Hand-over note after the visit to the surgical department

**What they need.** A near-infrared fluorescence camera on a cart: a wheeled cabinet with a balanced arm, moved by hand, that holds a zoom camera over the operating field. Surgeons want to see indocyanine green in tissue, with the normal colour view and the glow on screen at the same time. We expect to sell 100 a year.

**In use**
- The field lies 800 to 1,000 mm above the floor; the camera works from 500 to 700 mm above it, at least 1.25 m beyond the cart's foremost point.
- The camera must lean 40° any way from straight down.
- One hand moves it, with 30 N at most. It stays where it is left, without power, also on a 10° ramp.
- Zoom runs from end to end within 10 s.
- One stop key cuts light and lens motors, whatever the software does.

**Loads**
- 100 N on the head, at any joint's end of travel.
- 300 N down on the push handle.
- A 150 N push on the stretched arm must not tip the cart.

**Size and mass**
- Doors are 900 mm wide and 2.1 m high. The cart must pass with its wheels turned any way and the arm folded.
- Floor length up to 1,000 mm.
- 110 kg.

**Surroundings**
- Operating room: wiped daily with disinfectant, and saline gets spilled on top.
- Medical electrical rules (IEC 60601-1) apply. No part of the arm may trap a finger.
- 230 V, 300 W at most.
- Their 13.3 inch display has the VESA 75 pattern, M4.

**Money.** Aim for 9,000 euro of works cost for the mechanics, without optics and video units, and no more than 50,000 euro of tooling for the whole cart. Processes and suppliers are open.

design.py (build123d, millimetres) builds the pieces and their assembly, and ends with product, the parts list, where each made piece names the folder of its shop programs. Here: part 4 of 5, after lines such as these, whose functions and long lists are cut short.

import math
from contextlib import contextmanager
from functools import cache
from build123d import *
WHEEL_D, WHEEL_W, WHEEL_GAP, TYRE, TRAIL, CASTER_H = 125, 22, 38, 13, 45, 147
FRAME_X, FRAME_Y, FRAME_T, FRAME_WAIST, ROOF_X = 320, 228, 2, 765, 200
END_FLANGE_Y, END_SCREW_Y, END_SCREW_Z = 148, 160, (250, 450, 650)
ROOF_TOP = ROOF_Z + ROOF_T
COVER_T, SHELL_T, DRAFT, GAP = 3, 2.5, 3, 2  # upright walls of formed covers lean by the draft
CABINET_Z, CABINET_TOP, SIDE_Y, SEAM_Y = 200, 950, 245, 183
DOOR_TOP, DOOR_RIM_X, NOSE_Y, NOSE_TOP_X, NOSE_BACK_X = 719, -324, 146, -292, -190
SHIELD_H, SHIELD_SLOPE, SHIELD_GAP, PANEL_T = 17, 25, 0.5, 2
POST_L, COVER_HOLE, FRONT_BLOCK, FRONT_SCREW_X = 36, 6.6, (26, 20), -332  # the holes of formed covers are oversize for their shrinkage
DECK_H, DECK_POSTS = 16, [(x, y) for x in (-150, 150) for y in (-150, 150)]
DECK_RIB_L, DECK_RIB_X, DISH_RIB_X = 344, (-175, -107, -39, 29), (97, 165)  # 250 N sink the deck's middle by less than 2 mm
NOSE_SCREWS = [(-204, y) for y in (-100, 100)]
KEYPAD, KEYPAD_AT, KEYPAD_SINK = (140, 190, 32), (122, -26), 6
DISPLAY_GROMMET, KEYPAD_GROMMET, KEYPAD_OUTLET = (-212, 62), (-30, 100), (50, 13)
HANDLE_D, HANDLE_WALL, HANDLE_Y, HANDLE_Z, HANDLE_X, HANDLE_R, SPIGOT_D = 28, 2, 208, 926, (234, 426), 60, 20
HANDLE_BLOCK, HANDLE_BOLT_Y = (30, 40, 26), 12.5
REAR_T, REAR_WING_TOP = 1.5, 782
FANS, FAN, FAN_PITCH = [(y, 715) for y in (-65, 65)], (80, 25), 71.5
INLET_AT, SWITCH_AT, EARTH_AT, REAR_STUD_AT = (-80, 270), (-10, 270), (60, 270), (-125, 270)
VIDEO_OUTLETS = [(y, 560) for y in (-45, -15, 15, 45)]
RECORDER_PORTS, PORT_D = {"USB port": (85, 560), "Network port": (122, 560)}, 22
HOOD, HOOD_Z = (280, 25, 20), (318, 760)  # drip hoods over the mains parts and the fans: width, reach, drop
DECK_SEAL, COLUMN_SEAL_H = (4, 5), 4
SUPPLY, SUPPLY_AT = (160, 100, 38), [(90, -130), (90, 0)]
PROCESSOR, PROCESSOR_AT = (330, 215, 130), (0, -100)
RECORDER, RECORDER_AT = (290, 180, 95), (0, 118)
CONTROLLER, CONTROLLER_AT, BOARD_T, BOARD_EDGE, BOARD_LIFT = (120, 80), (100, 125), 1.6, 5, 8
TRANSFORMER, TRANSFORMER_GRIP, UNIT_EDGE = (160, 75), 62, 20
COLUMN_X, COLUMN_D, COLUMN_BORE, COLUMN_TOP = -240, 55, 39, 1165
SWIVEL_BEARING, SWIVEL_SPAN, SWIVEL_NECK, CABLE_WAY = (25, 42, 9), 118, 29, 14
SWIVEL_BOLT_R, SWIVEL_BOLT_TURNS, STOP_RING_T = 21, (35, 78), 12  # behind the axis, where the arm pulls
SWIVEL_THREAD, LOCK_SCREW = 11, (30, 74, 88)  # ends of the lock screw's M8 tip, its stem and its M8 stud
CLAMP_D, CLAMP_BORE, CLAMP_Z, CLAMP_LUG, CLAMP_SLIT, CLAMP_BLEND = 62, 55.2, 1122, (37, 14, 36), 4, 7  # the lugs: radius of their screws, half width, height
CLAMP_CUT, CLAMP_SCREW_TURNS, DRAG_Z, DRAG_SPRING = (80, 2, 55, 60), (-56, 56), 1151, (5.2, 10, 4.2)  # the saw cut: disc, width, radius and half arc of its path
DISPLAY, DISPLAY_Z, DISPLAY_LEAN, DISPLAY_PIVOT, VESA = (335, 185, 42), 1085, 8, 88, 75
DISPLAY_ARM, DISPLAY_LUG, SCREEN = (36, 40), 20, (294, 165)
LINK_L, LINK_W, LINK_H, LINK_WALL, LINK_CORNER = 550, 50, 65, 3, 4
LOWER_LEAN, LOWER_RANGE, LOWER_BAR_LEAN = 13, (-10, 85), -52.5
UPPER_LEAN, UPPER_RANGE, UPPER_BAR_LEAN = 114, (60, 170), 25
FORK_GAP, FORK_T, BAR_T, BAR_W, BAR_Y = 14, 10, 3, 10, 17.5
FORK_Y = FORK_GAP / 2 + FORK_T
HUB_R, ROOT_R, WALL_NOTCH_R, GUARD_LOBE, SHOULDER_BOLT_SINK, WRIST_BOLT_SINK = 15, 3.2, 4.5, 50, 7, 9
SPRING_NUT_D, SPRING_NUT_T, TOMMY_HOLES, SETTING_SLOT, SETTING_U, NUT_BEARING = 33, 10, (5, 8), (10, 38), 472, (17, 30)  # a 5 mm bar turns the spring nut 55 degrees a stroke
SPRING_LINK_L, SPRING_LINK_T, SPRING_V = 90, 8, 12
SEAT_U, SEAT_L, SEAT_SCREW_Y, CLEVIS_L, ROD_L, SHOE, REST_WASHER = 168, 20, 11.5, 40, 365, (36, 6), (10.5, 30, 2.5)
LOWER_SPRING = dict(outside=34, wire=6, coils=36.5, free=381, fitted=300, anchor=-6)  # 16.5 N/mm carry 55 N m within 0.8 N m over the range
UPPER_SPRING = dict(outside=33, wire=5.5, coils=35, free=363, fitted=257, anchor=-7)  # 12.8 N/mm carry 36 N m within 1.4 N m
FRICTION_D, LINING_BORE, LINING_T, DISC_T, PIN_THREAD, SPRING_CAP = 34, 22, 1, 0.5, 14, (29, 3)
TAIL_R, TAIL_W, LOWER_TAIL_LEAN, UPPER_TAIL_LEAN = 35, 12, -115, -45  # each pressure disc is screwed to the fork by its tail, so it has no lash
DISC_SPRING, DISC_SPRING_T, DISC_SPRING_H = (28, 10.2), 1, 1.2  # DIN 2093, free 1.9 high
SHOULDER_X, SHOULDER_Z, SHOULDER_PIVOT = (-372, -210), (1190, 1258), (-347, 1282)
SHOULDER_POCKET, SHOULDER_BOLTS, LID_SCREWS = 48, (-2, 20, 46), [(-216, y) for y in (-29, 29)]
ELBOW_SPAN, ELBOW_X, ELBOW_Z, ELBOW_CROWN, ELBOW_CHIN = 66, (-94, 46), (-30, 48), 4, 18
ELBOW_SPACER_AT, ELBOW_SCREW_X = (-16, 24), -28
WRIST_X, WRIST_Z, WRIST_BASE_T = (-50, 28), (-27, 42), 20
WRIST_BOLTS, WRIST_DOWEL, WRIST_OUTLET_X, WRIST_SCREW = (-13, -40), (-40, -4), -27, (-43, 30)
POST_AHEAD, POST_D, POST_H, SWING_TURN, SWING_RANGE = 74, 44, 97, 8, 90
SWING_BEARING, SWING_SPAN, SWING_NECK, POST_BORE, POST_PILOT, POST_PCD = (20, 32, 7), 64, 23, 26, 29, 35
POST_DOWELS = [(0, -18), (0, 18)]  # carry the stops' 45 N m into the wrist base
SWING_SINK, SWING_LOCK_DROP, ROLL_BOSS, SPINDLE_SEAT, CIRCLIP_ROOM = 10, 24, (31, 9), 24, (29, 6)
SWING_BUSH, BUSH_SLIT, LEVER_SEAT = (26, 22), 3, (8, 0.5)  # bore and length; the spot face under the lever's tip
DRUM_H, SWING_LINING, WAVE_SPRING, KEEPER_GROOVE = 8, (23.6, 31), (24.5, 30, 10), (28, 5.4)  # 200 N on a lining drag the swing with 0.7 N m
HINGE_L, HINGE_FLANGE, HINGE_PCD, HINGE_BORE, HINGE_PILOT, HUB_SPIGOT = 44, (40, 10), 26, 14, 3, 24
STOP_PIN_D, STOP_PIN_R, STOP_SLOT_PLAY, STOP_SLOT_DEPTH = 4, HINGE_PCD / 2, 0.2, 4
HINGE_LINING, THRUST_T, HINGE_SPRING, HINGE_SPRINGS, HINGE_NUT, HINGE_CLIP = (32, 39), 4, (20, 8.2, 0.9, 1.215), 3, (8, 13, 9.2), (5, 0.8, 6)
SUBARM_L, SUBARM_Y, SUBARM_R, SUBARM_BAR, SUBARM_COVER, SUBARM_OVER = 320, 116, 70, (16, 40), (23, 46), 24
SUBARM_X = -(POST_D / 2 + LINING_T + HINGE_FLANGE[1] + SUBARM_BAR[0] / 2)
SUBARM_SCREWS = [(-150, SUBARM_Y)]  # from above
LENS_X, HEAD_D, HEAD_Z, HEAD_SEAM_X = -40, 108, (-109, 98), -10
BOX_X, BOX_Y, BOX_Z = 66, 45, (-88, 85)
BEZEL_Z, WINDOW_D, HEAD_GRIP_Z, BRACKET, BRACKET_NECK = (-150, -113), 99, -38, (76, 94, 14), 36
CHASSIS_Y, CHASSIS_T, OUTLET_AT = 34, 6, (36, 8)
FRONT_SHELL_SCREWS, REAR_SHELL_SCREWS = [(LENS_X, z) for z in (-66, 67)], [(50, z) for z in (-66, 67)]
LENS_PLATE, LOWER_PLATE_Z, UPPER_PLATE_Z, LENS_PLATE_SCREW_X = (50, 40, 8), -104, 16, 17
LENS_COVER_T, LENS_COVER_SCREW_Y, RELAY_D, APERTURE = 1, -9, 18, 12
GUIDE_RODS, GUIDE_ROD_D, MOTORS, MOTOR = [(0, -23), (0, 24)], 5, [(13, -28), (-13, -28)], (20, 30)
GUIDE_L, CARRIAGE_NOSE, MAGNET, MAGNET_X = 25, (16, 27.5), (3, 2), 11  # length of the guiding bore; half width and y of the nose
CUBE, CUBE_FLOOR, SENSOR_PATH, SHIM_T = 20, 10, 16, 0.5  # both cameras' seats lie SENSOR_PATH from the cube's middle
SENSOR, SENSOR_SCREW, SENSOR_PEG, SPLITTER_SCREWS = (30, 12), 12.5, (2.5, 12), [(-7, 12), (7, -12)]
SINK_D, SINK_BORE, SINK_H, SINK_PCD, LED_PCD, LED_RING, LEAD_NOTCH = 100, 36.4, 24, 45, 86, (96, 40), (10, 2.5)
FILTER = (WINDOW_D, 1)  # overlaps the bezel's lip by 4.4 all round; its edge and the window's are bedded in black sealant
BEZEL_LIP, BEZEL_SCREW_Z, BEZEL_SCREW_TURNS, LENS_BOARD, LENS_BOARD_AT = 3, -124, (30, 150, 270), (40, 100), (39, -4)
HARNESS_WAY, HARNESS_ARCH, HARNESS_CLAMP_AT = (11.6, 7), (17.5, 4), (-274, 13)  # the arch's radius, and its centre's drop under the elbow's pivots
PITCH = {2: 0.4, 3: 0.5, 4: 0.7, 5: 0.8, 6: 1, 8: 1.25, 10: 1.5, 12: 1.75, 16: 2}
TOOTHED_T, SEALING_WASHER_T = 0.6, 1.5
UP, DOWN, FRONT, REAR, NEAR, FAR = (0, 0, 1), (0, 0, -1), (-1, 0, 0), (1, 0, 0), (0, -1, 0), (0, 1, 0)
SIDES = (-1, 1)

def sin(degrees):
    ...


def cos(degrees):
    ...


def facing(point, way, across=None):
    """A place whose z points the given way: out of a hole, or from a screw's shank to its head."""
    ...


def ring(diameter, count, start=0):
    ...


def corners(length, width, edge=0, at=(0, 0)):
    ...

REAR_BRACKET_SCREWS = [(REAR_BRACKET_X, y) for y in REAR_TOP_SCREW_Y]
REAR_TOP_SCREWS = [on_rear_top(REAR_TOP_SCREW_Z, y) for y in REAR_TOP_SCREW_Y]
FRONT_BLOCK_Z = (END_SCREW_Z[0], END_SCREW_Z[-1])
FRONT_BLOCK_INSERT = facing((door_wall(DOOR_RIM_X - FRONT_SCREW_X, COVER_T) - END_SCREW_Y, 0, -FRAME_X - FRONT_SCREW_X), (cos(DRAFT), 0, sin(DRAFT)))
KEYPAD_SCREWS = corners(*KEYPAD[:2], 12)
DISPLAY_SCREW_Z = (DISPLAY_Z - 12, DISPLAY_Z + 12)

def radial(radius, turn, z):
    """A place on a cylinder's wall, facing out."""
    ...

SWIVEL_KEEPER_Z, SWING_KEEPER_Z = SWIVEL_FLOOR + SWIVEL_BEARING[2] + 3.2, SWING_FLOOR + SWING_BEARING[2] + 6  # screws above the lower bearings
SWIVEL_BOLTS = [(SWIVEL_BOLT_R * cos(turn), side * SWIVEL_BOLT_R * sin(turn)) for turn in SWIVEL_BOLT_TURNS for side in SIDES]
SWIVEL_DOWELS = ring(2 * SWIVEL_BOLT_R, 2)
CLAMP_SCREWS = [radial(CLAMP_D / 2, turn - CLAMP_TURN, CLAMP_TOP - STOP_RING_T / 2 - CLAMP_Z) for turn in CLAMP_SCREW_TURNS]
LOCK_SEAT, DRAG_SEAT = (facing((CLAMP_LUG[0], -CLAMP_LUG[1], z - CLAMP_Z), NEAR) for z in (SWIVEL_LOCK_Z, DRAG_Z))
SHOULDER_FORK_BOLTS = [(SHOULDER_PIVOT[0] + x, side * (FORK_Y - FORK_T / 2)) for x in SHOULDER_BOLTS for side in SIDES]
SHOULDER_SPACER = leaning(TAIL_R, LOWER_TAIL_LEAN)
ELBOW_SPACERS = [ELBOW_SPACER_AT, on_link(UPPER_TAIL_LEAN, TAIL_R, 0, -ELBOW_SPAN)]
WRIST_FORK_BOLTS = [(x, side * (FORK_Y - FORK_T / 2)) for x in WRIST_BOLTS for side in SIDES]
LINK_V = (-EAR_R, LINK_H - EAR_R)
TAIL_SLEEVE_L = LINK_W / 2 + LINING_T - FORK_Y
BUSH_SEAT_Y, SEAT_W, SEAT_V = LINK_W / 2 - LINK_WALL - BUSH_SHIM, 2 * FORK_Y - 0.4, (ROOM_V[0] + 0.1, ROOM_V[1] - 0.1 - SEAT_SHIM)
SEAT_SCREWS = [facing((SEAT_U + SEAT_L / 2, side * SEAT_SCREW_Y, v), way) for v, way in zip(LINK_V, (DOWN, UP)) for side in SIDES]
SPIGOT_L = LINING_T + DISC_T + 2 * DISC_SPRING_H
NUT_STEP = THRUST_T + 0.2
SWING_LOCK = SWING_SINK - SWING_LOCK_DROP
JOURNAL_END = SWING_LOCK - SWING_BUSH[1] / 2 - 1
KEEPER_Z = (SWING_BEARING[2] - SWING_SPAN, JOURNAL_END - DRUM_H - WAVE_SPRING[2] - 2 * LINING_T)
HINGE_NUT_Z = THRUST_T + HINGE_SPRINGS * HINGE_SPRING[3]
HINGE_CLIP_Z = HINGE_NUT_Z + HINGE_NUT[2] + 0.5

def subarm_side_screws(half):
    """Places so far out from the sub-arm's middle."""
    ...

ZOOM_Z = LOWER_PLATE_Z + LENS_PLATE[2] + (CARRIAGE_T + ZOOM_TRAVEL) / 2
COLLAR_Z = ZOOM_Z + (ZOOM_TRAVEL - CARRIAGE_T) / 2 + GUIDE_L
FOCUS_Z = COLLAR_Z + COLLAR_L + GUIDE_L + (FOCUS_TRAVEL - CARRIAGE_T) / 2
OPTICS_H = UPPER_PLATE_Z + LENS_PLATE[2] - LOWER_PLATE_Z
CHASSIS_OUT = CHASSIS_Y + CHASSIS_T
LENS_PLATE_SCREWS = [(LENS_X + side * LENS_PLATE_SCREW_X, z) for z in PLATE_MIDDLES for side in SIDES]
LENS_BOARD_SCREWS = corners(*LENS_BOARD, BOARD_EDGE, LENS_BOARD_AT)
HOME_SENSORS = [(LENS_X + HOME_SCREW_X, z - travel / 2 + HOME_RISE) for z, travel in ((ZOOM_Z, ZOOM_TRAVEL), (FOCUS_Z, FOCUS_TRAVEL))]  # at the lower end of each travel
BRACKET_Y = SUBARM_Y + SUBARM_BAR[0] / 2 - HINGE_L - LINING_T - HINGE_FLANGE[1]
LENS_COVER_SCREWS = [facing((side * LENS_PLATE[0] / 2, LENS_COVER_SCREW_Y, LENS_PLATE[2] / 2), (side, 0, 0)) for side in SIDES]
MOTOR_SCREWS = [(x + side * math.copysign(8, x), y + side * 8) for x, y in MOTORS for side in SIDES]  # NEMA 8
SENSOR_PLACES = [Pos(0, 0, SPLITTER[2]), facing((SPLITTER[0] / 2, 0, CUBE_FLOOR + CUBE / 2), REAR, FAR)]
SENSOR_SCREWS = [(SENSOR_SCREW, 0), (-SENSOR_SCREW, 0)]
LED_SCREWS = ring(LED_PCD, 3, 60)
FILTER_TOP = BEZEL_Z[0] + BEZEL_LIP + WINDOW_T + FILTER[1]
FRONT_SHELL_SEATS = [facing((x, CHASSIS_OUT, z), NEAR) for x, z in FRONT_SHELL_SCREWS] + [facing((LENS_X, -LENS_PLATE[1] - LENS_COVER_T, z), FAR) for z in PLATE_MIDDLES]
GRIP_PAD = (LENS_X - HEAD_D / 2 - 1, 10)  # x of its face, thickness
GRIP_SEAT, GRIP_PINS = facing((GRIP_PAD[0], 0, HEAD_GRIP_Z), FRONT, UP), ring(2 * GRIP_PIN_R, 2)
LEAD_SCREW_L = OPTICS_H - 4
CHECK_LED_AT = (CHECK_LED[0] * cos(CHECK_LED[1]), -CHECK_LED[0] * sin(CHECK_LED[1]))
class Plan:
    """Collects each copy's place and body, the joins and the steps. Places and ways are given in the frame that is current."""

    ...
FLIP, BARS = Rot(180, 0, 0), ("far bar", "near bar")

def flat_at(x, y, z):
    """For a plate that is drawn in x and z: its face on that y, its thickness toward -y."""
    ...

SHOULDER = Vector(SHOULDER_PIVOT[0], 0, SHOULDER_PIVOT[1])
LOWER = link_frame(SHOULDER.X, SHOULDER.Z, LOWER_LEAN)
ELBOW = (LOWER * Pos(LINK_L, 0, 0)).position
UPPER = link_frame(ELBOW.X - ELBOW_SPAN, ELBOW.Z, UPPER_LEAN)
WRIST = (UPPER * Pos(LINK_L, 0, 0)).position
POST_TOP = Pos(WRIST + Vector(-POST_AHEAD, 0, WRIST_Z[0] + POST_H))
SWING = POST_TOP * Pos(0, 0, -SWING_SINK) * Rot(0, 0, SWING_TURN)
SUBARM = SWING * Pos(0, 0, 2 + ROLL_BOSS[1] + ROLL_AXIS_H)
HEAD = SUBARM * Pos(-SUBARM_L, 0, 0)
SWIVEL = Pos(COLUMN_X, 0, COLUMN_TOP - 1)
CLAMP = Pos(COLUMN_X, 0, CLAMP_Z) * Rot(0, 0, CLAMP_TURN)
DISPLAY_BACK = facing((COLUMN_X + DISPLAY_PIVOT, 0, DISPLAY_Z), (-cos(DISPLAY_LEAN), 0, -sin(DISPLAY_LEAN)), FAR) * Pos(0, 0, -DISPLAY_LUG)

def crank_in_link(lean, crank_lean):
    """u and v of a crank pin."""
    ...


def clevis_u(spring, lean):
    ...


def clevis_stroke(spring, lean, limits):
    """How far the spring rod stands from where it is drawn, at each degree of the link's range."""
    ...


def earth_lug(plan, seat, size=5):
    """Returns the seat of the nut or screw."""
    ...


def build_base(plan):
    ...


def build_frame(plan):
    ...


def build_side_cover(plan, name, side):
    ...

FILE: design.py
def build_covers(plan):
    seats = [facing((-FRAME_X, side * END_SCREW_Y, z), FRONT, (0, side, 0)) for side in SIDES for z in FRONT_BLOCK_Z]
    for k, seat in enumerate(seats, 1):
        with plan.group(f"front cover block {k}", FRONT):
            pad = plan.put("Front cover block", seat)
            plan.put("Insert M5", seat * FRONT_BLOCK_INSERT, join=(pad, "press"))
    plan.screws("Button", 5, 10, *[seat * Pos(0, 0, 4) for seat in seats])
    plan.put("Front cover", facing((DOOR_RIM_X, 0, 0), FRONT, NEAR))
    plan.put("Rubber washer", *[seat * FRONT_BLOCK_INSERT * Pos(0, 0, COVER_T) for seat in seats], travel=15)
    plan.screws("Button", 5, 12, *[seat * FRONT_BLOCK_INSERT * Pos(0, 0, COVER_T + SEALING_WASHER_T) for seat in seats])
    build_side_cover(plan, "Near", -1)
    build_side_cover(plan, "Far", 1)
    with plan.group("handle", REAR):  # TIG welded, then dressed and coated
        handle = plan.put("Push handle", Pos(0, 0, HANDLE_Z))
        plan.put("Handle plug", *[facing((HANDLE_X[0], side * HANDLE_Y, HANDLE_Z), FRONT) for side in SIDES], join=(handle, "weld"))
    for side in SIDES:
        plan.screws("Cap", 8, 45, facing((ROOF_X - HANDLE_BLOCK[0], side * HANDLE_Y, HANDLE_Z), FRONT), then=[(0, -side * 60, 0), (0, 0, 100)])
    with plan.group("rear cover bracket"):
        bracket = plan.put("Rear cover bracket")
        plan.put("Clinch nut M5", *[seat * FLIP * Pos(0, 0, 2 * REAR_T) for seat in REAR_TOP_SCREWS], travel=15, join=(bracket, "press"))
    plan.screws("Button", 5, 10, *[Pos(x, y, ROOF_TOP + REAR_T) for x, y in REAR_BRACKET_SCREWS])
    plan.put("Cover pillar", *[Pos(x, y, ROOF_TOP) for x, y in NOSE_SCREWS + DECK_POSTS])
    with plan.group("nose", travel=460):
        plan.put("Grommet 18", Pos(*DISPLAY_GROMMET, CABINET_TOP), join=(plan.put("Nose"), "snap"))
    with plan.group("deck"):
        deck = plan.put("Deck", Pos(0, 0, CABINET_TOP - DECK_H))
        for piece, stations in (("Deck rib", DECK_RIB_X), ("Notched deck rib", DISH_RIB_X)):
            plan.put(piece, *[facing((x, 0, ROOF_TOP), REAR, FAR) for x in stations], way=DOWN, join=(deck, "glue"))
        plan.put("Deck seal", Pos(0, 0, CABINET_TOP - 1 - DECK_SEAL[1]), join=(deck, "glue"))
        plan.put("Grommet 10", Pos(*KEYPAD_GROMMET, CABINET_TOP), join=(deck, "snap"))
    plan.put("Sealing washer", *[Pos(x, y, CABINET_TOP) for x, y in NOSE_SCREWS + DECK_POSTS], travel=15)
    plan.screws("Button", 5, 12, *[Pos(x, y, CABINET_TOP + SEALING_WASHER_T) for x, y in NOSE_SCREWS + DECK_POSTS])
    with plan.on(frame=Plane.YZ.offset(FRAME_X + REAR_T).location):
        with plan.group("rear cover", path=[[120, 0, 0], [0, 0, -40], [200, 0, 0]]):
            rear = plan.put("Rear cover", plan.frame.inverse(), way=UP)
            plan.put("Fan", *[Pos(y, z, -REAR_T) for y, z in FANS], way=DOWN)
            seats = [Pos(y, z) for at in FANS for y, z in corners(FAN_PITCH, FAN_PITCH, at=at)]
            plan.screws("Button", 4, 35, *seats)
            plan.put("Lock nut M4", *[seat * FLIP * Pos(0, 0, REAR_T + FAN[1]) for seat in seats])
            plan.put("Mains inlet", Pos(*INLET_AT), travel=80, join=(rear, "snap"))
            plan.put("Mains switch", Pos(*SWITCH_AT), join=(rear, "snap"))
            plan.put("Equipotential stud", Pos(*EARTH_AT))
            plan.put("Lock nut M6", earth_lug(plan, Pos(*EARTH_AT, -REAR_T) * FLIP, 6))
            plan.put("Main earth stud", Pos(*REAR_STUD_AT) * FLIP, way=UP, join=(rear, "press"))
            first = earth_lug(plan, Pos(*REAR_STUD_AT, -REAR_T) * FLIP)  # the inlet's lead lies under a nut of its own
            plan.put("Nut M5", first)
            plan.put("Lock nut M5", earth_lug(plan, first * Pos(0, 0, 4.7)))
            plan.put("Video outlet", *[Pos(y, z) for y, z in VIDEO_OUTLETS])
            plan.put("Video outlet nut", *[Pos(y, z, -REAR_T) * FLIP for y, z in VIDEO_OUTLETS])
            for port, at in RECORDER_PORTS.items():
                plan.put(port, Pos(*at))
                plan.put("Port nut", Pos(*at, -REAR_T) * FLIP)
            plan.put("Drip hood", *[facing((0, z, 0), FAR, UP) for z in HOOD_Z], way=UP, join=(rear, "glue"))
        plan.screws("Button", 5, 8, *[Pos(side * END_SCREW_Y, z) for side in SIDES for z in END_SCREW_Z])
    plan.screws("Button", 5, 8, *REAR_TOP_SCREWS)
    with plan.on(frame=Pos(*KEYPAD_AT, CABINET_TOP - KEYPAD_SINK + COVER_T)), plan.group("control panel"):
        case = plan.put("Control panel case")
        plan.put("Insert M3", *[facing((x, y, 0), DOWN) for x, y in KEYPAD_SCREWS], join=(case, "press"))
        plan.put("Grommet 10", facing((-KEYPAD[0] / 2, *KEYPAD_OUTLET), FRONT), join=(case, "snap"))
        plan.put("Keypad", Pos(0, 0, KEYPAD[2] - PANEL_T), join=(case, "glue"))
        plan.put("Control panel bottom", way=DOWN, join=(deck, "rests"))
        plan.screws("Countersunk", 3, 8, *[facing((x, y, -COVER_T), DOWN) for x, y in KEYPAD_SCREWS])


def put_bearing(plan, number, z, housing):
    """It goes up its spindle from below."""
    plan.together([plan.copy(f"Inner ring {number}", Pos(0, 0, z)), plan.copy(f"Outer ring {number}", Pos(0, 0, z), housing)], DOWN, SWIVEL_SPAN + 20)


def build_shoulder(plan):
    plan.put("Shoulder block", Pos(0, 0, SHOULDER_Z[0]))
    with plan.on(frame=Pos(SHOULDER)), plan.group("shoulder fork"):
        fork = build_fork(plan, "Shoulder fork plate", [SHOULDER_SPACER], {"Shoulder guard": Location()})
    plan.screws("Cap", 6, 70, *[facing((x, y, SHOULDER_Z[0] + SHOULDER_BOLT_SINK), DOWN) for x, y in SHOULDER_FORK_BOLTS])
    with plan.on(frame=SWIVEL):
        with plan.group("swivel spindle", DOWN):
            spindle = plan.put("Swivel spindle")
            plan.put("Swivel dowel", *[Pos(x, y, z) for (x, y), z in zip(SWIVEL_DOWELS, (4, 2 + STOP_RING_T))], join=(spindle, "press"))
        plan.put("Stop ring", Pos(0, 0, 2), way=DOWN, travel=SWIVEL_SPAN + 30)
        plan.screws("Cap", 6, 40, *[Pos(x, y, SHOULDER_Z[1] - SHOULDER_POCKET - SWIVEL.position.Z) for x, y in SWIVEL_BOLTS], then=[(0, 0, 30)])
        put_bearing(plan, 6905, -SWIVEL_BEARING[2], "frame")
        plan.put("Swivel sleeve", way=DOWN, travel=SWIVEL_SPAN + 20)
        put_bearing(plan, 6905, -SWIVEL_SPAN, "frame")
        plan.put("Locknut KM5", Pos(0, 0, -SWIVEL_SPAN) * FLIP)
    with plan.on(frame=CLAMP):
        with plan.group("swivel clamp", DOWN, SWIVEL_SPAN + 40):
            clamp = plan.put("Swivel clamp")
            plan.put("Brake lining", way=DOWN, join=(clamp, "glue"))
        plan.screws("Countersunk", 5, 10, *CLAMP_SCREWS)
    floor = Pos(*HARNESS_CLAMP_AT, SHOULDER_Z[1] - SHOULDER_POCKET)
    plan.put("Cover pillar", floor)
    plan.put("Harness clamp", floor * Pos(0, 0, POST_L))
    plan.screws("Button", 5, 10, floor * Pos(0, 0, POST_L + 3))
    return fork


def build_column_fittings(plan):
    with plan.on("shoulder", CLAMP):
        plan.put("Drag spring", DRAG_SEAT, travel=20)
        plan.screws("Cap", 5, 30, DRAG_SEAT * Pos(0, 0, DRAG_SPRING[2]))
        plan.put("Washer M8", LOCK_SEAT, travel=20)
        screw = LOCK_SEAT * Pos(0, 0, 1.6 - LOCK_SCREW[0])
        plan.put("Lock screw", screw)
        plan.put("Lock knob", screw * Pos(0, 0, LOCK_SCREW[1]))
    with plan.on(frame=Pos(COLUMN_X, 0, 0)):
        plan.screws("Button", 6, 10, radial(COLUMN_D / 2, 0, SWIVEL_KEEPER_Z))  # keeps the lower bearing down
        plan.put("Display arm", Pos(0, 0, DISPLAY_Z), way=REAR)
        plan.screws("Cap", 5, 20, *[radial(40, 0, z) for z in DISPLAY_SCREW_Z])
    with plan.on(frame=DISPLAY_BACK):
        with plan.group("display", DOWN):
            plan.together([plan.copy("Display", Location()), plan.copy("Screen", Pos(0, 0, 2 - DISPLAY[2]))])
            plan.put("Display bracket")
            plan.screws("Button", 4, 10, *[Pos(x, y, FRAME_T) for x, y in corners(VESA, VESA)])
        cheek = DISPLAY_ARM[0] / 2 + FRAME_T
        plan.screws("Cap", 6, 50, facing((-cheek, 0, DISPLAY_LUG), FRONT))  # clamps the display at its lean
        plan.put("Lock nut M6", facing((cheek, 0, DISPLAY_LUG), REAR))


def spring_stack(seat, high, count):
    """Disc springs in series; the first lies on the seat with its rim."""
    return [seat * Pos(0, 0, (k + 1) * high) * FLIP if k % 2 else seat * Pos(0, 0, k * high) for k in range(count)]


def build_friction_pack(plan, face, tube, body, disc_spring_piece):
    """The lining is bonded to the link, and runs against a disc whose tail is screwed to the fork. The disc springs' rim presses on the middle of its track."""
    disc, top = face * Pos(0, 0, LINING_T), face * Pos(0, 0, LINING_T + DISC_T)
    plan.put("Friction washer", face, travel=15, join=(tube, "glue"), body=body)
    plan.put("Tail sleeve", disc * Pos(TAIL_R, 0, -TAIL_SLEEVE_L), travel=15)
    plan.put("Pressure disc", disc, travel=15)
    plan.put("Washer M5", top * Pos(TAIL_R, 0, 0), travel=15)
    plan.screws("Button", 5, 20, top * Pos(TAIL_R, 0, 1))
    for spot in spring_stack(top, DISC_SPRING_H, 2):
        plan.put(disc_spring_piece, spot, way=way(face, UP), travel=15)
    plan.put("Spring cap", face, travel=15)
    plan.screws("Countersunk", 6, 16, face * Pos(0, 0, SPIGOT_L + SPRING_CAP[1]))


def build_fork(plan, piece, spacers, guards):
    """On the bench: both plates are pressed on their spacers, with the finger guards between them."""
    plates = [plan.put(piece, flat_at(0, FORK_Y, 0))]
    names = [plan.put("Elbow spacer", flat_at(x, 0, z), join=(plates[0], "press")) for x, z in spacers]
    for guard, spot in guards.items():
        plan.put(guard, flat_at(0, 0, 0) * spot)
    plates.append(plan.put(piece, flat_at(0, FORK_T - FORK_Y, 0)))
    plan.joins += [[name, plates[1], "press"] for name in names]
    return plates


def press_pins(plan, piece, forks, spots, travel=60):
    """Pins that are driven into both fork plates of a knuckle, or one into each."""
    for k, spot in enumerate(spots):
        pin = plan.put(piece, spot, travel=travel)
        plan.joins += [[pin, plate, "press"] for plate in (forks if len(spots) == 1 else forks[k:k + 1])]


def crank_pins(plan, piece, forks, u, v):
    """In a link's frame, whose y points to the near side; the longer kind also holds a finger guard."""
    press_pins(plan, piece, forks, [facing((u, side * FORK_Y, v), (0, side, 0)) for side in SIDES])


def put_bushed(plan, piece, spot, span, bush, way):
    """A bar or link, with a PTFE-lined bush pressed into each eye."""
    with plan.group(plan.body, way, 60):
        bar = plan.put(piece, spot)
        plan.put(bush, spot, spot * Pos(span, 0, 0), travel=15, join=(bar, "press"))


def build_link(plan, name, lean, limits, bar_lean, tail_lean, spring, root, forks, crank_piece, guide, discs):
    """Spring pack and levelling bars are pinned to the knuckle, then the tube slides over them. The pivot pins are greased."""
    body, pin_u, anchor, crank = name.lower(), clevis_u(spring, lean), crank_in_link(lean, spring["anchor"]), crank_in_link(lean, bar_lean)
    along = lambda u: facing((u, 0, SPRING_V), REAR, FAR)
    nut_u, rest_u = SEAT_U + SEAT_L + spring["fitted"] + THRUST_T, SEAT_U - 0.6 - max(clevis_stroke(spring, lean, limits)) - REST_WASHER[2]
    with plan.on(f"{body} spring rod"), plan.group(f"{body} spring pack", REAR, 80):
        clevis = plan.put("Clevis", Pos(pin_u, 0, SPRING_V))
        with plan.on(f"{body} spring link"):
            eye = facing((anchor[0], SPRING_LINK_T / 2, anchor[1]), NEAR, (pin_u - anchor[0], 0, SPRING_V - anchor[1]))
            put_bushed(plan, "Spring link", eye, SPRING_LINK_L, "Eye bush 8", FRONT)
        pin = plan.put("Pin 10x32", facing((pin_u, -16, SPRING_V), FAR), join=(clevis, "press"))
        for y in (10.4 + SHOE[1], -10.4):
            plan.put("Slide shoe", flat_at(pin_u, y, SPRING_V), way=(0, math.copysign(1, y), 0), join=(pin, "press"))
        plan.put("Tension rod", along(pin_u + CLEVIS_L - 18 + ROD_L))
        plan.put("Thin nut M10", along(pin_u + CLEVIS_L), travel=ROD_L)
        if rest_u > pin_u + CLEVIS_L + 10:
            plan.put("Thin nut M10", along(rest_u - 5), travel=ROD_L)
        else:  # the clevis's own lock nut backs the washer
            rest_u = pin_u + CLEVIS_L + 5
        plan.put("Large washer M10", along(rest_u), travel=ROD_L)
        plan.put("Thin nut M10", along(rest_u + REST_WASHER[2]), travel=ROD_L)
        seat = plan.put("Spring seat", facing((SEAT_U, 0, 0), REAR, FAR), travel=ROD_L, body=f"{body} link")
        plan.put("Seat shim", Pos(SEAT_U + SEAT_L / 2, 0, SEAT_V[1]), travel=15, join=(seat, "glue"), body=f"{body} link")
        plan.put(f"{name} spring", along(SEAT_U + SEAT_L), travel=ROD_L, body=f"{body} link")
        with plan.group(f"{body} spring nut", REAR, ROD_L):
            nut = plan.put("Spring nut", along(nut_u))
            plan.put("Thrust bearing 17", along(nut_u - THRUST_T), way=FRONT, travel=25)
            plan.put(guide, along(nut_u - NUT_STEP), way=FRONT, join=(nut, "press"))
    with plan.on(root):
        press_pins(plan, "Pin 10x32", forks, [facing((anchor[0], -16, anchor[1]), FAR)])
    for hand, side, y in zip(BARS, SIDES, (-BAR_Y, BAR_Y + BAR_T)):
        with plan.on(f"{body} {hand}"):
            put_bushed(plan, "Levelling bar", flat_at(crank[0], y, crank[1]), LINK_L, "Eye bush 3", (0, side, 0))
    with plan.on(root):
        crank_pins(plan, crank_piece, forks, *crank)
    with plan.on(f"{body} link"):
        with plan.group(f"{body} tube", REAR, LINK_L + 100):
            tube = plan.put("Link tube")
            plan.put("Cable duct", travel=2, then=[(LINK_L + 50, 0, 0)], join=(tube, "glue"))
            for u, out in ((0, -60), (LINK_L, 60)):
                for side in SIDES:
                    bush = facing((u, side * BUSH_SEAT_Y, 0), (0, side, 0))
                    plan.put("Bush shim", bush, way=(0, -side, 0), travel=15, then=[(out, 0, 0)])
                    plan.put("Pivot bush", bush, way=(0, -side, 0), travel=15, then=[(out, 0, 0)], join=(tube, "press"))
        plan.screws("Countersunk", 4, 12, *SEAT_SCREWS)
        if name == "Lower":  # before the slot's plug stands in its way
            plan.put("Transport strap", way=REAR, travel=LINK_L, join=(tube, "glue"))
        plan.put("Slot plug", Pos(SETTING_U, 0, LINK_V[1]), travel=20, join=(tube, "snap"))
    with plan.on(root):
        press_pins(plan, "Friction pin", forks, [facing((0, 0, 0), FAR, REAR)], 80)
        for side in SIDES:
            build_friction_pack(plan, facing((0, side * LINK_W / 2, 0), (0, side, 0), (cos(lean - tail_lean), 0, sin(lean - tail_lean))), tube, f"{body} link", discs)


def pin_far_knuckle(plan, lean, bar_lean, forks):
    u, v = crank_in_link(lean, bar_lean)
    press_pins(plan, "Pivot pin", forks, [facing((LINK_L, 0, 0), FAR)], 80)
    crank_pins(plan, "Crank pin", forks, LINK_L + u, v)


def build_links(plan, shoulder):
    with plan.on(frame=LOWER):
        build_link(plan, "Lower", LOWER_LEAN, LOWER_RANGE, LOWER_BAR_LEAN, LOWER_TAIL_LEAN, LOWER_SPRING, "shoulder", shoulder, "Crank pin", "Spring guide", "Disc spring")
    with plan.on("elbow", Pos(ELBOW)):
        with plan.group("elbow", (-sin(LOWER_LEAN), 0, cos(LOWER_LEAN))):
            elbow = build_fork(plan, "Elbow fork plate", ELBOW_SPACERS, {"Knuckle guard": Rot(0, 0, LOWER_BAR_LEAN), "Elbow guard": Pos(-ELBOW_SPAN, 0, 0)})
            seats = [facing((ELBOW_SPACER_AT[0], side * FORK_Y, ELBOW_SPACER_AT[1]), (0, side, 0)) for side in SIDES]
            plan.put("Washer M5", *seats, travel=15)
            plan.screws("Button", 5, 10, *[seat * Pos(0, 0, 1) for seat in seats])
        with plan.on(frame=LOWER):
            pin_far_knuckle(plan, LOWER_LEAN, LOWER_BAR_LEAN, elbow)
    with plan.on(frame=UPPER):
        build_link(plan, "Upper", UPPER_LEAN, UPPER_RANGE, UPPER_BAR_LEAN, UPPER_TAIL_LEAN, UPPER_SPRING, "elbow", elbow, "Short crank pin", "Short spring guide", "Disc spring")
    under = WRIST_Z[0] - WRIST_BASE_T
    with plan.on("wrist", Pos(WRIST)):
        with plan.group("wrist", (-sin(UPPER_LEAN), 0, cos(UPPER_LEAN))):
            base = plan.put("Wrist base", Pos(0, 0, WRIST_Z[0]))
            plan.put("Pin 4x16", *[Pos(x - POST_AHEAD, y, WRIST_Z[0] - 8) for x, y in POST_DOWELS], travel=25, join=(base, "press"))
            with plan.group("wrist fork"):
                wrist = build_fork(plan, "Wrist fork plate", [], {"Knuckle guard": Rot(0, 0, UPPER_BAR_LEAN)})
                press_pins(plan, "Pin 4x32", wrist, [facing((WRIST_DOWEL[0], -16, WRIST_DOWEL[1]), FAR)])
            plan.screws("Cap", 6, 20, *[facing((x, y, under + WRIST_BOLT_SINK), DOWN) for x, y in WRIST_FORK_BOLTS])
            plan.put("Wrist post", Pos(POST_TOP.position - WRIST))
            plan.screws("Cap", 4, 20, *[facing((x - POST_AHEAD, y, under + 10), DOWN) for x, y in ring(POST_PCD, 4, 45)])
            plan.put("Conduit fitting", facing((WRIST_OUTLET_X, 0, under), DOWN))
        with plan.on(frame=UPPER):
            pin_far_knuckle(plan, UPPER_LEAN, UPPER_BAR_LEAN, wrist)
        with plan.group("wrist cover"):
            cover = plan.put("Wrist cover")
            plan.put("Insert M3", *[facing((WRIST_SCREW[0], side * WRIST_SCREW[1], WRIST_Z[0]), DOWN) for side in SIDES], join=(cover, "press"))
        plan.screws("Cap", 3, 16, *[facing((WRIST_SCREW[0], side * WRIST_SCREW[1], under + 10), DOWN) for side in SIDES])
    with plan.on("elbow", Pos(ELBOW)):
        plan.put("Elbow cover", travel=100)
        plan.screws("Countersunk", 3, 16, *[Pos(ELBOW_SCREW_X, side * (FORK_Y - FORK_T / 2), ELBOW_Z[1]) for side in SIDES])
    with plan.on("shoulder"):
        lid = plan.put("Shoulder cover", Pos(0, 0, SHOULDER_Z[1]))
        plan.steps[-1] = {"put": [lid], "path": [[0, 0, 70], [140, 0, 0]]}
        plan.screws("Countersunk", 3, 10, *[Pos(x, y, SHOULDER_Z[1] + 3) for x, y in LID_SCREWS])


def build_arm(plan):
    """Its pins are pressed on the bench; then it is lowered into the column whole."""
    with plan.group("arm", travel=150):
        with plan.on("shoulder"):
            shoulder = build_shoulder(plan)
        build_links(plan, shoulder)


def build_hinge_shaft(plan, flange, way):
    shaft = plan.put("Hinge shaft", flange, way=way)
    plan.put("Stop pin", flange * Pos(0, STOP_PIN_R, -8), travel=20, join=(shaft, "press"))


def build_hinge_bushes(plan, housing, mouth):
    """mouth: the face of the housing toward the shaft's flange, z into the bore."""
    plan.put("Plain bush", mouth * Pos(0, 0, 0.5) * FLIP, mouth * Pos(0, 0, HINGE_L - 2), travel=20, join=(housing, "press"))
    plan.put("Hinge lining", mouth * FLIP, travel=15, join=(housing, "glue"))


def build_hinge_pack(plan, face):
    """The lock nut sets the disc springs through a needle bearing, so nothing rubs on it. The clip behind it keeps nut and shaft in if it ever comes loose."""
    plan.put("Thrust bearing 8", face, travel=25)
    for spot in spring_stack(face * Pos(0, 0, THRUST_T), HINGE_SPRING[3], HINGE_SPRINGS):
        plan.put("Hinge spring", spot, way=way(face, UP), travel=25)
    nut = plan.put("Lock nut M8", face * Pos(0, 0, HINGE_NUT_Z), travel=25)
    plan.put("Clip 5", face * Pos(0, 0, HINGE_CLIP_Z), way=way(face, FRONT), travel=15, join=(plan.last("Hinge shaft"), "snap"))
    plan.put("Nut cap", face, travel=30, join=(nut, "press"))


def build_subarm(plan):
    mouth = facing((-HINGE_L / 2, 0, 0), REAR, FAR)
    with plan.on("swing", SWING), plan.group("roll block"):
        with plan.on(frame=SUBARM):
            roll = plan.put("Roll block")
            build_hinge_bushes(plan, roll, mouth)
        spindle = plan.put("Swing spindle", way=DOWN, join=(roll, "press"))
        plan.put("Swing bush", Pos(0, 0, SWING_LOCK) * Rot(0, 0, -SWING_TURN), way=DOWN, travel=SWING_SPAN + 20, body="wrist")
        sleeve = plan.put("Swing sleeve", Rot(0, 0, 90 - SWING_TURN), way=DOWN, travel=SWING_SPAN + 20)
        plan.screws("Set", 4, 5, radial(SWING_BEARING[0] / 2 + 5, 90 - SWING_TURN, JOURNAL_END - DRUM_H / 2))
        plan.put("Swing lining", Pos(0, 0, JOURNAL_END - DRUM_H) * FLIP, join=(sleeve, "glue"))
        with plan.on("wrist"):
            plan.put("Wave spring", Pos(0, 0, KEEPER_Z[1] + LINING_T), way=DOWN)
            with plan.group("keeper ring", DOWN):
                keeper = plan.put("Keeper ring")
                plan.put("Swing lining", Pos(0, 0, KEEPER_Z[1]), join=(keeper, "glue"))
        put_bearing(plan, 6804, -SWING_SPAN, "wrist")
        plan.put("Circlip", Pos(0, 0, -SWING_SPAN) * FLIP, travel=15, join=(spindle, "snap"))
    with plan.on("wrist", POST_TOP):
        plan.screws("Set", 5, 8, radial(POST_D / 2, 90, SWING_KEEPER_Z))
        plan.screws("Button", 5, 8, radial(POST_D / 2, 90, -SWING_LOCK_DROP))
        plan.put("Clamp lever", radial(SWING_BEARING[1] / 2 - LEVER_SEAT[1], -90, -SWING_LOCK_DROP) * Rot(0, 0, -85))
    with plan.on("sub-arm", SUBARM):
        with plan.group("sub-arm", FRONT, 80):
            bar = plan.put("Sub-arm bar")
            hub_face = facing((-SUBARM_L, BRACKET_Y + HINGE_FLANGE[1] + LINING_T, 0), FAR, FRONT)
            build_hinge_bushes(plan, plan.put("Tilt hub", hub_face, way=NEAR, join=(bar, "press")), hub_face)
            build_hinge_shaft(plan, mouth * Pos(0, 0, -LINING_T), REAR)
            plan.screws("Countersunk", 5, 25, *[facing((SUBARM_X - SUBARM_BAR[0] / 2, y, z), FRONT) for y, z in ring(HINGE_PCD, 4, 45)])
            plan.put("Sub-arm cover")
            plan.screws("Countersunk", 3, 10, *[Pos(x, y, SUBARM_COVER[1] / 2) for x, y in SUBARM_SCREWS], *subarm_side_screws(SUBARM_COVER[0] / 2))
        build_hinge_pack(plan, mouth * Pos(0, 0, HINGE_L))

def build_optics(plan):
    """About the lens axis."""
    lower_top, upper_top = LOWER_PLATE_Z + LENS_PLATE[2], UPPER_PLATE_Z + LENS_PLATE[2]
    plate = plan.put("Objective plate", Pos(0, 0, LOWER_PLATE_Z))
    plan.put("Objective", Pos(0, 0, LOWER_PLATE_Z), way=DOWN, join=(plate, "glue"))
    plan.put("Heat sink", Pos(0, 0, LOWER_PLATE_Z), way=DOWN)
    plan.screws("Countersunk", 3, 16, *[Pos(x, y, lower_top) for x, y in ring(SINK_PCD, 4, 45)])
    rods = plan.put("Guide rod", *[Pos(x, y, LOWER_PLATE_Z) for x, y in GUIDE_RODS], join=(plate, "press"))
    for name, spot in (("zoom", Pos(0, 0, ZOOM_Z)), ("focus", Pos(0, 0, FOCUS_Z) * Rot(0, 180, 0))):
        with plan.on(name), plan.group(f"{name} carriage"):
            carriage = plan.put("Lens carriage", spot)
            plan.put(f"{name.capitalize()} lens", spot, join=(carriage, "glue"))
            plan.put("Magnet", facing((MAGNET_X, CARRIAGE_NOSE[1] - MAGNET[1], spot.position.Z), FAR), travel=10, join=(carriage, "glue"))
        if name == "zoom":
            plan.put("Stop collar", Pos(*GUIDE_RODS[0], COLLAR_Z), join=(rods[0], "clamp"))
    with plan.group("motor plate", travel=120):
        plate = plan.put("Motor plate", Pos(0, 0, UPPER_PLATE_Z))
        plan.put("Relay lens", Pos(0, 0, UPPER_PLATE_Z), join=(plate, "glue"))
        housing = plan.put("Splitter block", Pos(0, 0, upper_top))
        plan.screws("Countersunk", 3, 12, *[facing((x, y, UPPER_PLATE_Z), DOWN) for x, y in SPLITTER_SCREWS])
        for name, (x, y) in zip(("zoom", "focus"), MOTORS):
            plan.together([plan.copy("Stepper", Pos(x, y, upper_top)), plan.copy("Stepper rotor", Pos(x, y, upper_top), f"{name} rotor")], UP, 110)
        plan.screws("Cap", 2, 8, *[facing((x, y, UPPER_PLATE_Z + 2.5), DOWN) for x, y in MOTOR_SCREWS])
    plan.joins += [[rod, plate, "press"] for rod in rods]
    plan.put("Dichroic cube", Pos(0, 0, upper_top + CUBE_FLOOR), join=(housing, "glue"))
    ring_top = LOWER_PLATE_Z - SINK_H
    plan.put("LED ring", Pos(0, 0, ring_top) * FLIP)  # bedded on thermal paste
    plan.screws("Button", 3, 8, *[facing((x, y, ring_top - BOARD_T), DOWN) for x, y in LED_SCREWS])
    with plan.group("bezel", DOWN):  # its bore is bedded on thermal paste too
        bezel = plan.put("Light bezel")
        window = plan.put("Window", Pos(0, 0, BEZEL_Z[0] + BEZEL_LIP), join=(bezel, "glue"))
        glass = plan.put("Excitation filter", Pos(0, 0, FILTER_TOP - FILTER[1]), join=(window, "glue"))
        plan.put("Lens seal", Pos(0, 0, FILTER_TOP), join=(glass, "glue"))
        plan.put("Check LED sleeve", Pos(*CHECK_LED_AT, FILTER_TOP), join=(glass, "glue"))
    plan.screws("Countersunk", 3, 10, *[radial(HEAD_D / 2, turn, BEZEL_SCREW_Z) for turn in BEZEL_SCREW_TURNS])


def build_head(plan):
    lens, flange = HEAD * Pos(LENS_X, 0, 0), facing((0, BRACKET_Y + HINGE_FLANGE[1], 0), FAR, FRONT)
    with plan.on("head", HEAD):
        with plan.group("head", NEAR, 80):
            plan.put("Head chassis", flat_at(0, CHASSIS_OUT, 0))
            for x, z in HOME_SENSORS:
                plan.put("Home sensor", flat_at(x, CHASSIS_Y, z))
                plan.screws("Cap", 3, 10, flat_at(x, CHASSIS_Y - 5, z))
            with plan.on(frame=lens), plan.group("optics", NEAR):
                build_optics(plan)
            plan.screws("Countersunk", 4, 12, *[facing((x, CHASSIS_OUT, z), FAR) for x, z in LENS_PLATE_SCREWS])
            plan.put("Lens cover", Pos(LENS_X, 0, 0), way=NEAR, travel=90)
            plan.screws("Button", 3, 6, *[Pos(LENS_X, 0, z) * seat * Pos(0, 0, LENS_COVER_T) for z in (LOWER_PLATE_Z, UPPER_PLATE_Z) for seat in LENS_COVER_SCREWS])
            plan.put("Head bracket", flat_at(0, BRACKET_Y, 0), way=FAR)
            build_hinge_shaft(plan, flange, FAR)
            plan.screws("Cap", 5, 40, *[flat_at(x, CHASSIS_Y, z) for x, z in ring(HINGE_PCD, 4, 45)])
            with plan.on(frame=lens * Pos(0, 0, UPPER_PLATE_Z + LENS_PLATE[2])):
                for piece, place in zip(("Colour sensor", "Infrared sensor"), SENSOR_PLACES):
                    plan.put("Focus shim", place, travel=30)
                    plan.put(piece, place * Pos(0, 0, SHIM_T), travel=30)
                    plan.screws("Cap", 2, 16, *[place * Pos(x, y, SHIM_T + SENSOR[1]) for x, y in SENSOR_SCREWS])
            plan.put("Board pillar", *[flat_at(x, CHASSIS_Y, z) for x, z in LENS_BOARD_SCREWS])
            plan.put("Lens board", flat_at(LENS_BOARD_AT[0], CHASSIS_Y - BOARD_LIFT, LENS_BOARD_AT[1]))
            plan.screws("Button", 3, 6, *[flat_at(x, CHASSIS_Y - BOARD_LIFT - BOARD_T, z) for x, z in LENS_BOARD_SCREWS])
            with plan.group("front shell", FRONT):
                plan.put("Front head shell")
                with plan.group("head grip", FRONT, 30):
                    grip = plan.put("Head grip", GRIP_SEAT)
                    plan.put("Insert M6", GRIP_SEAT * FLIP, join=(grip, "press"))
                    plan.put("Pin 4x16", *[GRIP_SEAT * Pos(x, y, 8) * FLIP for x, y in GRIP_PINS], join=(grip, "press"))
                inside = facing((sum(GRIP_PAD), 0, HEAD_GRIP_Z), REAR)
                plan.put("Washer M6", inside, travel=20)
                plan.screws("Button", 6, 20, inside * Pos(0, 0, 1.6))
            plan.screws("Cap", 3, 10, *[seat * FLIP * Pos(0, 0, 4) for seat in FRONT_SHELL_SEATS])
            with plan.group("rear shell", REAR):
                plan.put("Rear head shell")
                plan.put("Conduit fitting", Pos(*OUTLET_AT, BOX_Z[1]))
                plan.put("Fitting nut", Pos(*OUTLET_AT, BOX_Z[1] - SHELL_T) * FLIP, travel=20)
            plan.screws("Countersunk", 3, 10, *[facing((x, BOX_Y, z), FAR) for x, z in REAR_SHELL_SCREWS])
        build_hinge_pack(plan, flange * Pos(0, 0, LINING_T + HINGE_L))


def build():
    plan = Plan()
    for stage in (build_base, build_frame, build_covers, build_arm, build_column_fittings, build_subarm, build_head):
        stage(plan)
    return plan


# ---------------------------------------------------------------- what the pieces are
WHITE, IVORY, AQUA, GREY = "#e3dfd8 paint", "#e3dfd8 plastic", "#a3cfcf paint", "#8b8a8e rubber"
ALUMINIUM, STEEL, SHEET, STAINLESS = "aluminium 6061-T6", "mild steel S235", "steel DC01", "stainless steel 303"


def thread(d, start, end, male=False, pitch=None):
    return {"male": male, "d": d, "pitch": pitch or PITCH[d], "from": list(start), "to": list(end)}


def made(material, finish, *names):
    return {name: {"folder": name.lower().replace("-", "").replace(" ", "_"), "material": material, "finish": finish} for name in names}


def unit(name, grams, finish, material="steel", *threads):
    return {"bought": name, "grams": grams, "finish": finish, "material": material, **({"threads": list(threads)} if threads else {})}


def holes_under(size):
    return [thread(4, (x, y, 0), (x, y, 10)) for x, y in corners(*size[:2], UNIT_EDGE)]


CASTER = "twin-wheel swivel caster 125 mm, total lock, M16 stem, 100 kg"
STEPPER = "NEMA 8 stepper motor 12 V 0.2 A with M3 lead screw"
BEARING_6905 = "sealed ball bearing 6905, 25 x 42 x 9"
MONITOR = "13.3 inch medical LCD monitor 12 V 20 W, VESA 75"
PIECES = {
    **made(STEEL, "light grey paint", "Base plate", "Ballast plate"),
    **made(SHEET, "zinc steel", "Power shelf", "Video shelf", "Cross member", "Display bracket", "Rear cover bracket"),
    **made(SHEET, WHITE, "Rear cover", "Drip hood"),
    **made("structural steel S355", "zinc steel", "Side frame", "Levelling bar", "Spring link", "Column socket"),
    **made("structural steel S355", WHITE, "Column", "Stop ring"),
    **made("free-cutting steel 11SMnPb30", "zinc steel", "Caster nut", "Spring nut", "Elbow spacer", "Spring cap"),
    **made("alloy steel 42CrMo4", WHITE, "Swivel spindle"),
    **made("alloy steel 42CrMo4", "steel", "Friction pin", "Pivot pin", "Crank pin", "Short crank pin"),
    **made("alloy steel 42CrMo4", "nickel", "Lock screw", "Hinge shaft"),
    **made(STAINLESS, "stainless steel", "Swing spindle", "Keeper ring"),
    **made("stainless spring steel 301", "stainless steel", "Pressure disc"),
    **made("stainless steel 304", "stainless steel", "Focus shim"),
    **made("spring steel", "blackened steel", "Lower spring", "Upper spring"),
    **made("phosphor bronze", "bronze", "Pivot bush", "Swing bush"),
    **made("brass C360", "brass", "Swing sleeve"),
    **made("brass C360", "black paint", "Lens carriage"),
    **made(ALUMINIUM, "aluminium", "Top plate", "Handle block", "Spring seat", "Swivel sleeve"),
    **made("aluminium 5052-H32", "aluminium", "Seat shim"),
    **made("aluminium 5052-H32", "black anodised aluminium", "Lens cover"),
    **made(ALUMINIUM, WHITE, "Shoulder block", "Wrist base", "Wrist post", "Roll block", "Tilt hub", "Display arm", "Head bracket", "Swivel clamp"),
    **made(ALUMINIUM, "#f2f2f6 paint", "Light bezel"),
    **made(ALUMINIUM, AQUA, "Push handle", "Handle plug", "Sub-arm bar"),
    **made(ALUMINIUM, "black anodised aluminium", "Head chassis", "Objective plate", "Motor plate", "Splitter block", "Heat sink"),
    **made("aluminium 6063-T6", WHITE, "Link tube"),
    **made("aluminium 7075-T6", "aluminium", "Shoulder fork plate", "Elbow fork plate", "Wrist fork plate"),
    **made("ABS V0", IVORY, "Base cover", "Belly pan", "Near side cover", "Far side cover", "Front cover", "Nose", "Deck", "Foot cover"),
    **made("ABS V0", "#cfcdd3 plastic", "Side shield"),
    **made("ABS", IVORY, "Control panel bottom"),
    **made("ABS V0", IVORY, "Deck rib", "Notched deck rib"),
    **made("ABS", "#a3cfcf plastic", "Side panel"),
    **made("PA12", WHITE, "Shoulder cover", "Elbow cover", "Wrist cover", "Front head shell", "Rear head shell", "Control panel case"),
    **made("PA12", "white plastic", "Front cover block", "Shoulder guard", "Elbow guard", "Knuckle guard"),
    **made("PA12", AQUA, "Near grip", "Far grip", "Sub-arm cover"),
    **made("acetal (POM)", IVORY, "Head grip", "Slide shoe", "Spring guide", "Short spring guide"),
    **made("phenolic laminate", "#6b4a2b plastic", "Friction washer", "Hinge lining", "Swing lining"),
    **made("foam", "black rubber", "Lens seal", "Column seal"),
    **made("FR4", "green plastic", "Controller board", "Lens board", "LED ring"),
    **{name: {"bought": standard} for name, standard in {
        "Nut M5": "ISO4032 M5", "Lock nut M4": "ISO10511 M4", "Lock nut M5": "ISO7040 M5", "Lock nut M6": "ISO7040 M6", "Lock nut M8": "ISO7040 M8",
        "Thin nut M10": "ISO4035 M10", "Tension rod": f"ROD M10x{ROD_L}", "Tapping screw 4.2x19": "TAPPING 4.2x19", "Clip 5": "DIN6799 5", "Magnet": "MAGNET 3x2",
        "Pin 4x16": "ISO2338 4x16", "Pin 4x32": "ISO2338 4x32", "Pin 10x32": "ISO2338 10x32",
        "Washer M5": "ISO7089 M5", "Washer M6": "ISO7089 M6", "Washer M8": "ISO7089 M8", "Washer M16": "ISO7089 M16", "Earth stud": "STUD M5x15", "Main earth stud": "STUD M5x20",
        "Insert M3": "INSERT M3x6", "Insert M5": "INSERT M5x10", "Insert M6": "INSERT M6x12", "Insert M8": "INSERT M8x14",
        "Clinch nut M5": "CLINCH M5", "Clinch nut M6": "CLINCH M6", "Standoff M5": "STANDOFF M5x16", "Standoff M3": "STANDOFF M3x8",
        "Inner ring 6804": "BEARING 6804", "Outer ring 6804": "BEARING 6804",
    }.items()},
    "Inner ring 6905": unit(BEARING_6905, 18, "steel"),
    "Outer ring 6905": unit(BEARING_6905, 24, "steel"),
    "Stop pin": unit("ISO 8734 hardened dowel pin 4 x 12", 1.2, "steel"),
    "Swivel dowel": unit("ISO 8734 hardened dowel pin 8 x 32", 12.5, "steel"),
    "Slot plug": unit("oblong rubber blanking plug 38 x 10", 2, "#e3dfd8 rubber", "rubber"),
    "Transport strap": unit("TPU-coated polyester strap 25 x 500 x 1.5 with stud fastener", 25, GREY, "TPU"),
    "Caster stem": unit(CASTER, 130, "zinc steel", "steel", thread(16, (0, 0, CASTER_H), (0, 0, CASTER_H + 22), True)),
    "Caster fork": unit(CASTER, 420, IVORY, "PA6"),
    "Caster wheels": unit(CASTER, 330, IVORY, "PA6"),
    "Caster tyre": unit(CASTER, 110, "black rubber", "TPU"),
    "Isolation transformer": unit("medical toroidal isolation transformer 230 V 500 VA with thermal fuse", 6500, "black plastic"),
    "Supply 24 V": unit("medical power supply 230 V to 24 V 60 W", 700, "aluminium", "aluminium", *holes_under(SUPPLY)),
    "Supply 12 V": unit("medical power supply 230 V to 12 V 200 W", 750, "aluminium", "aluminium", *holes_under(SUPPLY)),
    "Image processor": unit("fanless video processing computer 12 V 80 W", 6500, "dark grey paint", "aluminium", *holes_under(PROCESSOR)),
    "Video recorder": unit("medical HD video recorder 12 V 35 W", 3200, "light grey paint", "steel", *holes_under(RECORDER)),
    "Fan": unit("fan 80 x 25, 24 V 1.5 W", 85, "black plastic", "PBT-GF30"),
    "Mains inlet": unit("IEC 60320 C14 snap-in inlet 250 V 6 A with two T4 A fuses and medical filter", 90, "black plastic", "PA6"),
    "Mains switch": unit("two-pole snap-in rocker switch 250 V 16 A", 18, "black plastic", "PA6"),
    "Equipotential stud": unit("DIN 42801 equipotential earth stud M6", 14, "nickel", "brass", thread(6, (0, 0, 0), (0, 0, -15), True)),
    "Video outlet": unit("BNC bulkhead coupler 75 ohm", 15, "nickel", "brass", thread(12, (0, 0, 0), (0, 0, -9), True, 1)),
    "Video outlet nut": unit("panel nut M12x1", 2, "nickel", "brass", thread(12, (0, 0, 0), (0, 0, 3), pitch=1)),
    "Grommet 18": unit("rubber grommet 18 x 12", 3, GREY, "rubber"),
    "Shelf grommet": unit("rubber grommet 20 x 14", 2, "black rubber", "rubber"),
    "Grommet 10": unit("rubber grommet 10 x 6", 1, GREY, "rubber"),
    "Keypad": unit("membrane keypad on its scanner board, 5 V, with a latching stop key whose break contact has terminals of its own", 120, "light grey plastic", "PET"),
    "Display": unit(MONITOR, 2100, "#cfcbc5 plastic", "ABS", *[thread(4, (x, y, 0), (x, y, -10)) for x, y in corners(VESA, VESA)]),
    "Screen": unit(MONITOR, 200, "black plastic", "glass"),
    "Locknut KM5": unit("DIN 981 locknut KM5, M25x1.5, self-locking", 25, "steel", "steel", thread(25, (0, 0, 0), (0, 0, 7), pitch=1.5)),
    "Lock knob": unit("tapered knob 32 x 38, M8", 30, "black plastic", "bakelite", thread(8, (0, 0, 0), (0, 0, 17))),
    "Clamp lever": unit("adjustable clamping lever M6x10, brass tip", 40, WHITE, "zinc", thread(6, (0, 0, 0), (0, 0, 10), True)),
    "Clevis": unit("DIN 71752 clevis G10x20, M10", 75, "zinc steel", "steel", thread(10, (CLEVIS_L, 0, 0), (20, 0, 0))),
    "Disc spring": unit("DIN 2093 disc spring 28 x 10.2 x 1, free height 1.9", 4.2, "blackened steel", "spring steel"),
    "Hinge spring": unit("DIN 2093 disc spring 20 x 8.2 x 0.9, free height 1.45", 1.8, "blackened steel", "spring steel"),
    "Drag spring": unit("stack of eight DIN 2093 disc springs 10 x 5.2 x 0.4, free length 5.6", 1.4, "stainless steel", "spring steel"),
    "Wave spring": unit("crest-to-crest wave spring 30 x 24.5 with shim ends, free length 15, 200 N at 10", 7, "stainless steel", "spring steel"),
    "Brake lining": unit("woven brake lining 28 x 1.6, cut from the roll", 10, "#6b4a2b plastic", "phenolic laminate"),
    "Thrust bearing 8": unit("needle thrust bearing AXK 0821 with two AS washers", 7, "steel"),
    "Thrust bearing 17": unit("needle thrust bearing AXK 1730 with two AS washers", 12, "steel"),
    "Nut cap": unit("push-on cap for an M8 nut and washer", 2, IVORY, "HDPE"),
    "Eye bush 3": unit("PTFE-lined steel bush 10 x 12 x 3", 0.8, "steel"),
    "Eye bush 8": unit("PTFE-lined steel bush 10 x 12 x 8", 2, "steel"),
    "Bush shim": unit("DIN 988 shim ring 16 x 22, selected", 0.7, "steel"),
    "Large washer M10": unit("ISO 7093 large washer 10.5 x 30 x 2.5", 12, "zinc steel"),
    "Cable duct": unit("self-adhesive PVC cable duct 13 x 7.5, cut from the length", 20, "white plastic", "PVC"),
    "Harness clamp": unit("flat cable clamp 12 x 5 with a rubber pad, for an M5 screw", 2, "black plastic", "PA6"),
    "Tail sleeve": unit("spacer sleeve 12 x 5.3 x 9", 6, "zinc steel"),
    "Toothed washer M5": unit("DIN 6798 A toothed washer 5.3", 0.3, "zinc steel"),
    "Toothed washer M6": unit("DIN 6798 A toothed washer 6.4", 0.4, "zinc steel"),
    "Sealing washer": unit("stainless sealing washer 5.3 x 12 with bonded EPDM", 0.8, "stainless steel"),
    "Cup washer": unit("nylon finishing cup washer 5.3 x 24", 1.2, IVORY, "PA6"),
    "Rubber washer": unit("EPDM washer 5.3 x 12 x 1.5", 0.2, "black rubber", "rubber EPDM"),
    "Deck seal": unit("self-adhesive EPDM sponge strip 4 x 5, 1.2 m", 10, GREY, "foam"),
    "Shield clip": unit("snap-in panel support with a bonding base, 14 mm", 1.5, "white plastic", "PA6"),
    "Cover pillar": unit("spacer pillar M5 x 36, male and female", 15, "zinc steel", "steel", thread(5, (0, 0, 0), (0, 0, -8), True), thread(5, (0, 0, POST_L), (0, 0, POST_L - 10))),
    "USB port": unit("sealed USB 3 panel feed-through M22", 20, "black plastic", "PA6", thread(PORT_D, (0, 0, 0), (0, 0, -10), True, 1.5)),
    "Network port": unit("sealed RJ45 panel feed-through M22 with 4 kV isolator", 25, "black plastic", "PA6", thread(PORT_D, (0, 0, 0), (0, 0, -10), True, 1.5)),
    "Port nut": unit("panel nut M22x1.5", 3, "black plastic", "PA6", thread(PORT_D, (0, 0, 0), (0, 0, 5), pitch=1.5)),
    "Check LED sleeve": unit("black silicone sleeve 8 x 6", 0.4, "black rubber", "silicone"),
    "Circlip": unit("DIN 471 circlip 20 x 1.2", 1.3, "blackened steel", "spring steel"),
    "Plain bush": unit("polymer plain bush 12 x 14 x 12", 1, "#c9b458 plastic", "acetal"),
    "Conduit fitting": unit("conduit gland M16x1.5 with strain relief", 12, "light grey plastic", "PA6", thread(16, (0, 0, 0), (0, 0, -9), True, 1.5)),
    "Fitting nut": unit("gland locknut M16x1.5", 2, "light grey plastic", "PA6", thread(16, (0, 0, 0), (0, 0, 5), pitch=1.5)),
    "Objective": unit("objective lens group 36 mm, visible and near infrared", 110, "black anodised aluminium", "glass"),
    "Zoom lens": unit("variator lens group 28 mm, 10x zoom", 20, "clear", "glass"),
    "Focus lens": unit("focusing lens group 28 mm", 20, "clear", "glass"),
    "Relay lens": unit("relay lens group 18 mm", 6, "clear", "glass"),
    "Dichroic cube": unit("dichroic beam splitter cube 20 mm with 820 nm long-pass blocker, OD 5", 20, "clear", "glass"),
    "Window": unit("coated glass window 99 x 2", 38, "clear", "glass"),
    "Excitation filter": unit("glass ring filter 99 x 35 x 1, 800 nm short-pass, drilled, edges blackened", 17, "clear", "glass"),
    "Colour sensor": unit("HD colour CMOS camera module 12 V 2 W with serialiser, coax socket and two locating pegs", 30, "green plastic", "FR4"),
    "Infrared sensor": unit("HD near-infrared CMOS camera module 12 V 2 W with serialiser, coax socket and two locating pegs", 30, "green plastic", "FR4"),
    "Home sensor": unit("Hall switch in a screw-on housing, 5 V", 2, "black plastic", "PC"),
    "Guide rod": unit(f"hardened ground shaft 5 x {OPTICS_H}", 20, "steel"),
    "Stop collar": unit("clamp collar 5 x 10 x 6", 3, "steel"),
    "Board pillar": unit("spacer pillar M3 x 8, male and female", 2, "brass", "brass", thread(3, (0, 0, 0), (0, 0, -5), True), thread(3, (0, 0, BOARD_LIFT), (0, 0, 2))),
    "Stepper": unit(STEPPER, 48, "black paint", "steel", *[thread(2, (x, y, 0), (x, y, 3)) for x, y in corners(16, 16)]),
    "Stepper rotor": unit(STEPPER, 16, "steel", "steel", thread(3, (0, 0, -3), (0, 0, -LEAD_SCREW_L), True)),
}
PIECES["Lock screw"]["threads"] = [thread(8, (0, 0, 0), (0, 0, LOCK_SCREW[0] - 2), True), thread(8, (0, 0, LOCK_SCREW[1] + 2), (0, 0, LOCK_SCREW[2]), True)]
PIECES["Swivel spindle"]["threads"] = [thread(25, (0, 0, -SWIVEL_SPAN), (0, 0, -SWIVEL_SPAN - SWIVEL_THREAD), True, 1.5)]
PIECES["Swivel clamp"]["threads"] = [thread(8, *[(LOCK_SEAT * Pos(0, 0, -CLAMP_LUG[1] - depth)).position for depth in (CLAMP_SLIT / 2, CLAMP_LUG[1])])]


# ---------------------------------------------------------------- how it moves
def point(frame, *local):
    return [round(v, 3) for v in (frame * Pos(*local)).position]


def way(frame, direction):
    return [round(v, 6) for v in (frame * Pos(direction)).position - frame.position]


def hinge(name, on, moves, at, axis, limits=None, **more):
    return {"name": name, "type": "hinge", "on": on, "moves": moves, "at": list(at), "axis": list(axis), **({"range": list(limits)} if limits else {}), **more}


def slide(name, on, moves, at, axis, limits):
    return {**hinge(name, on, moves, at, axis, limits), "type": "slide"}
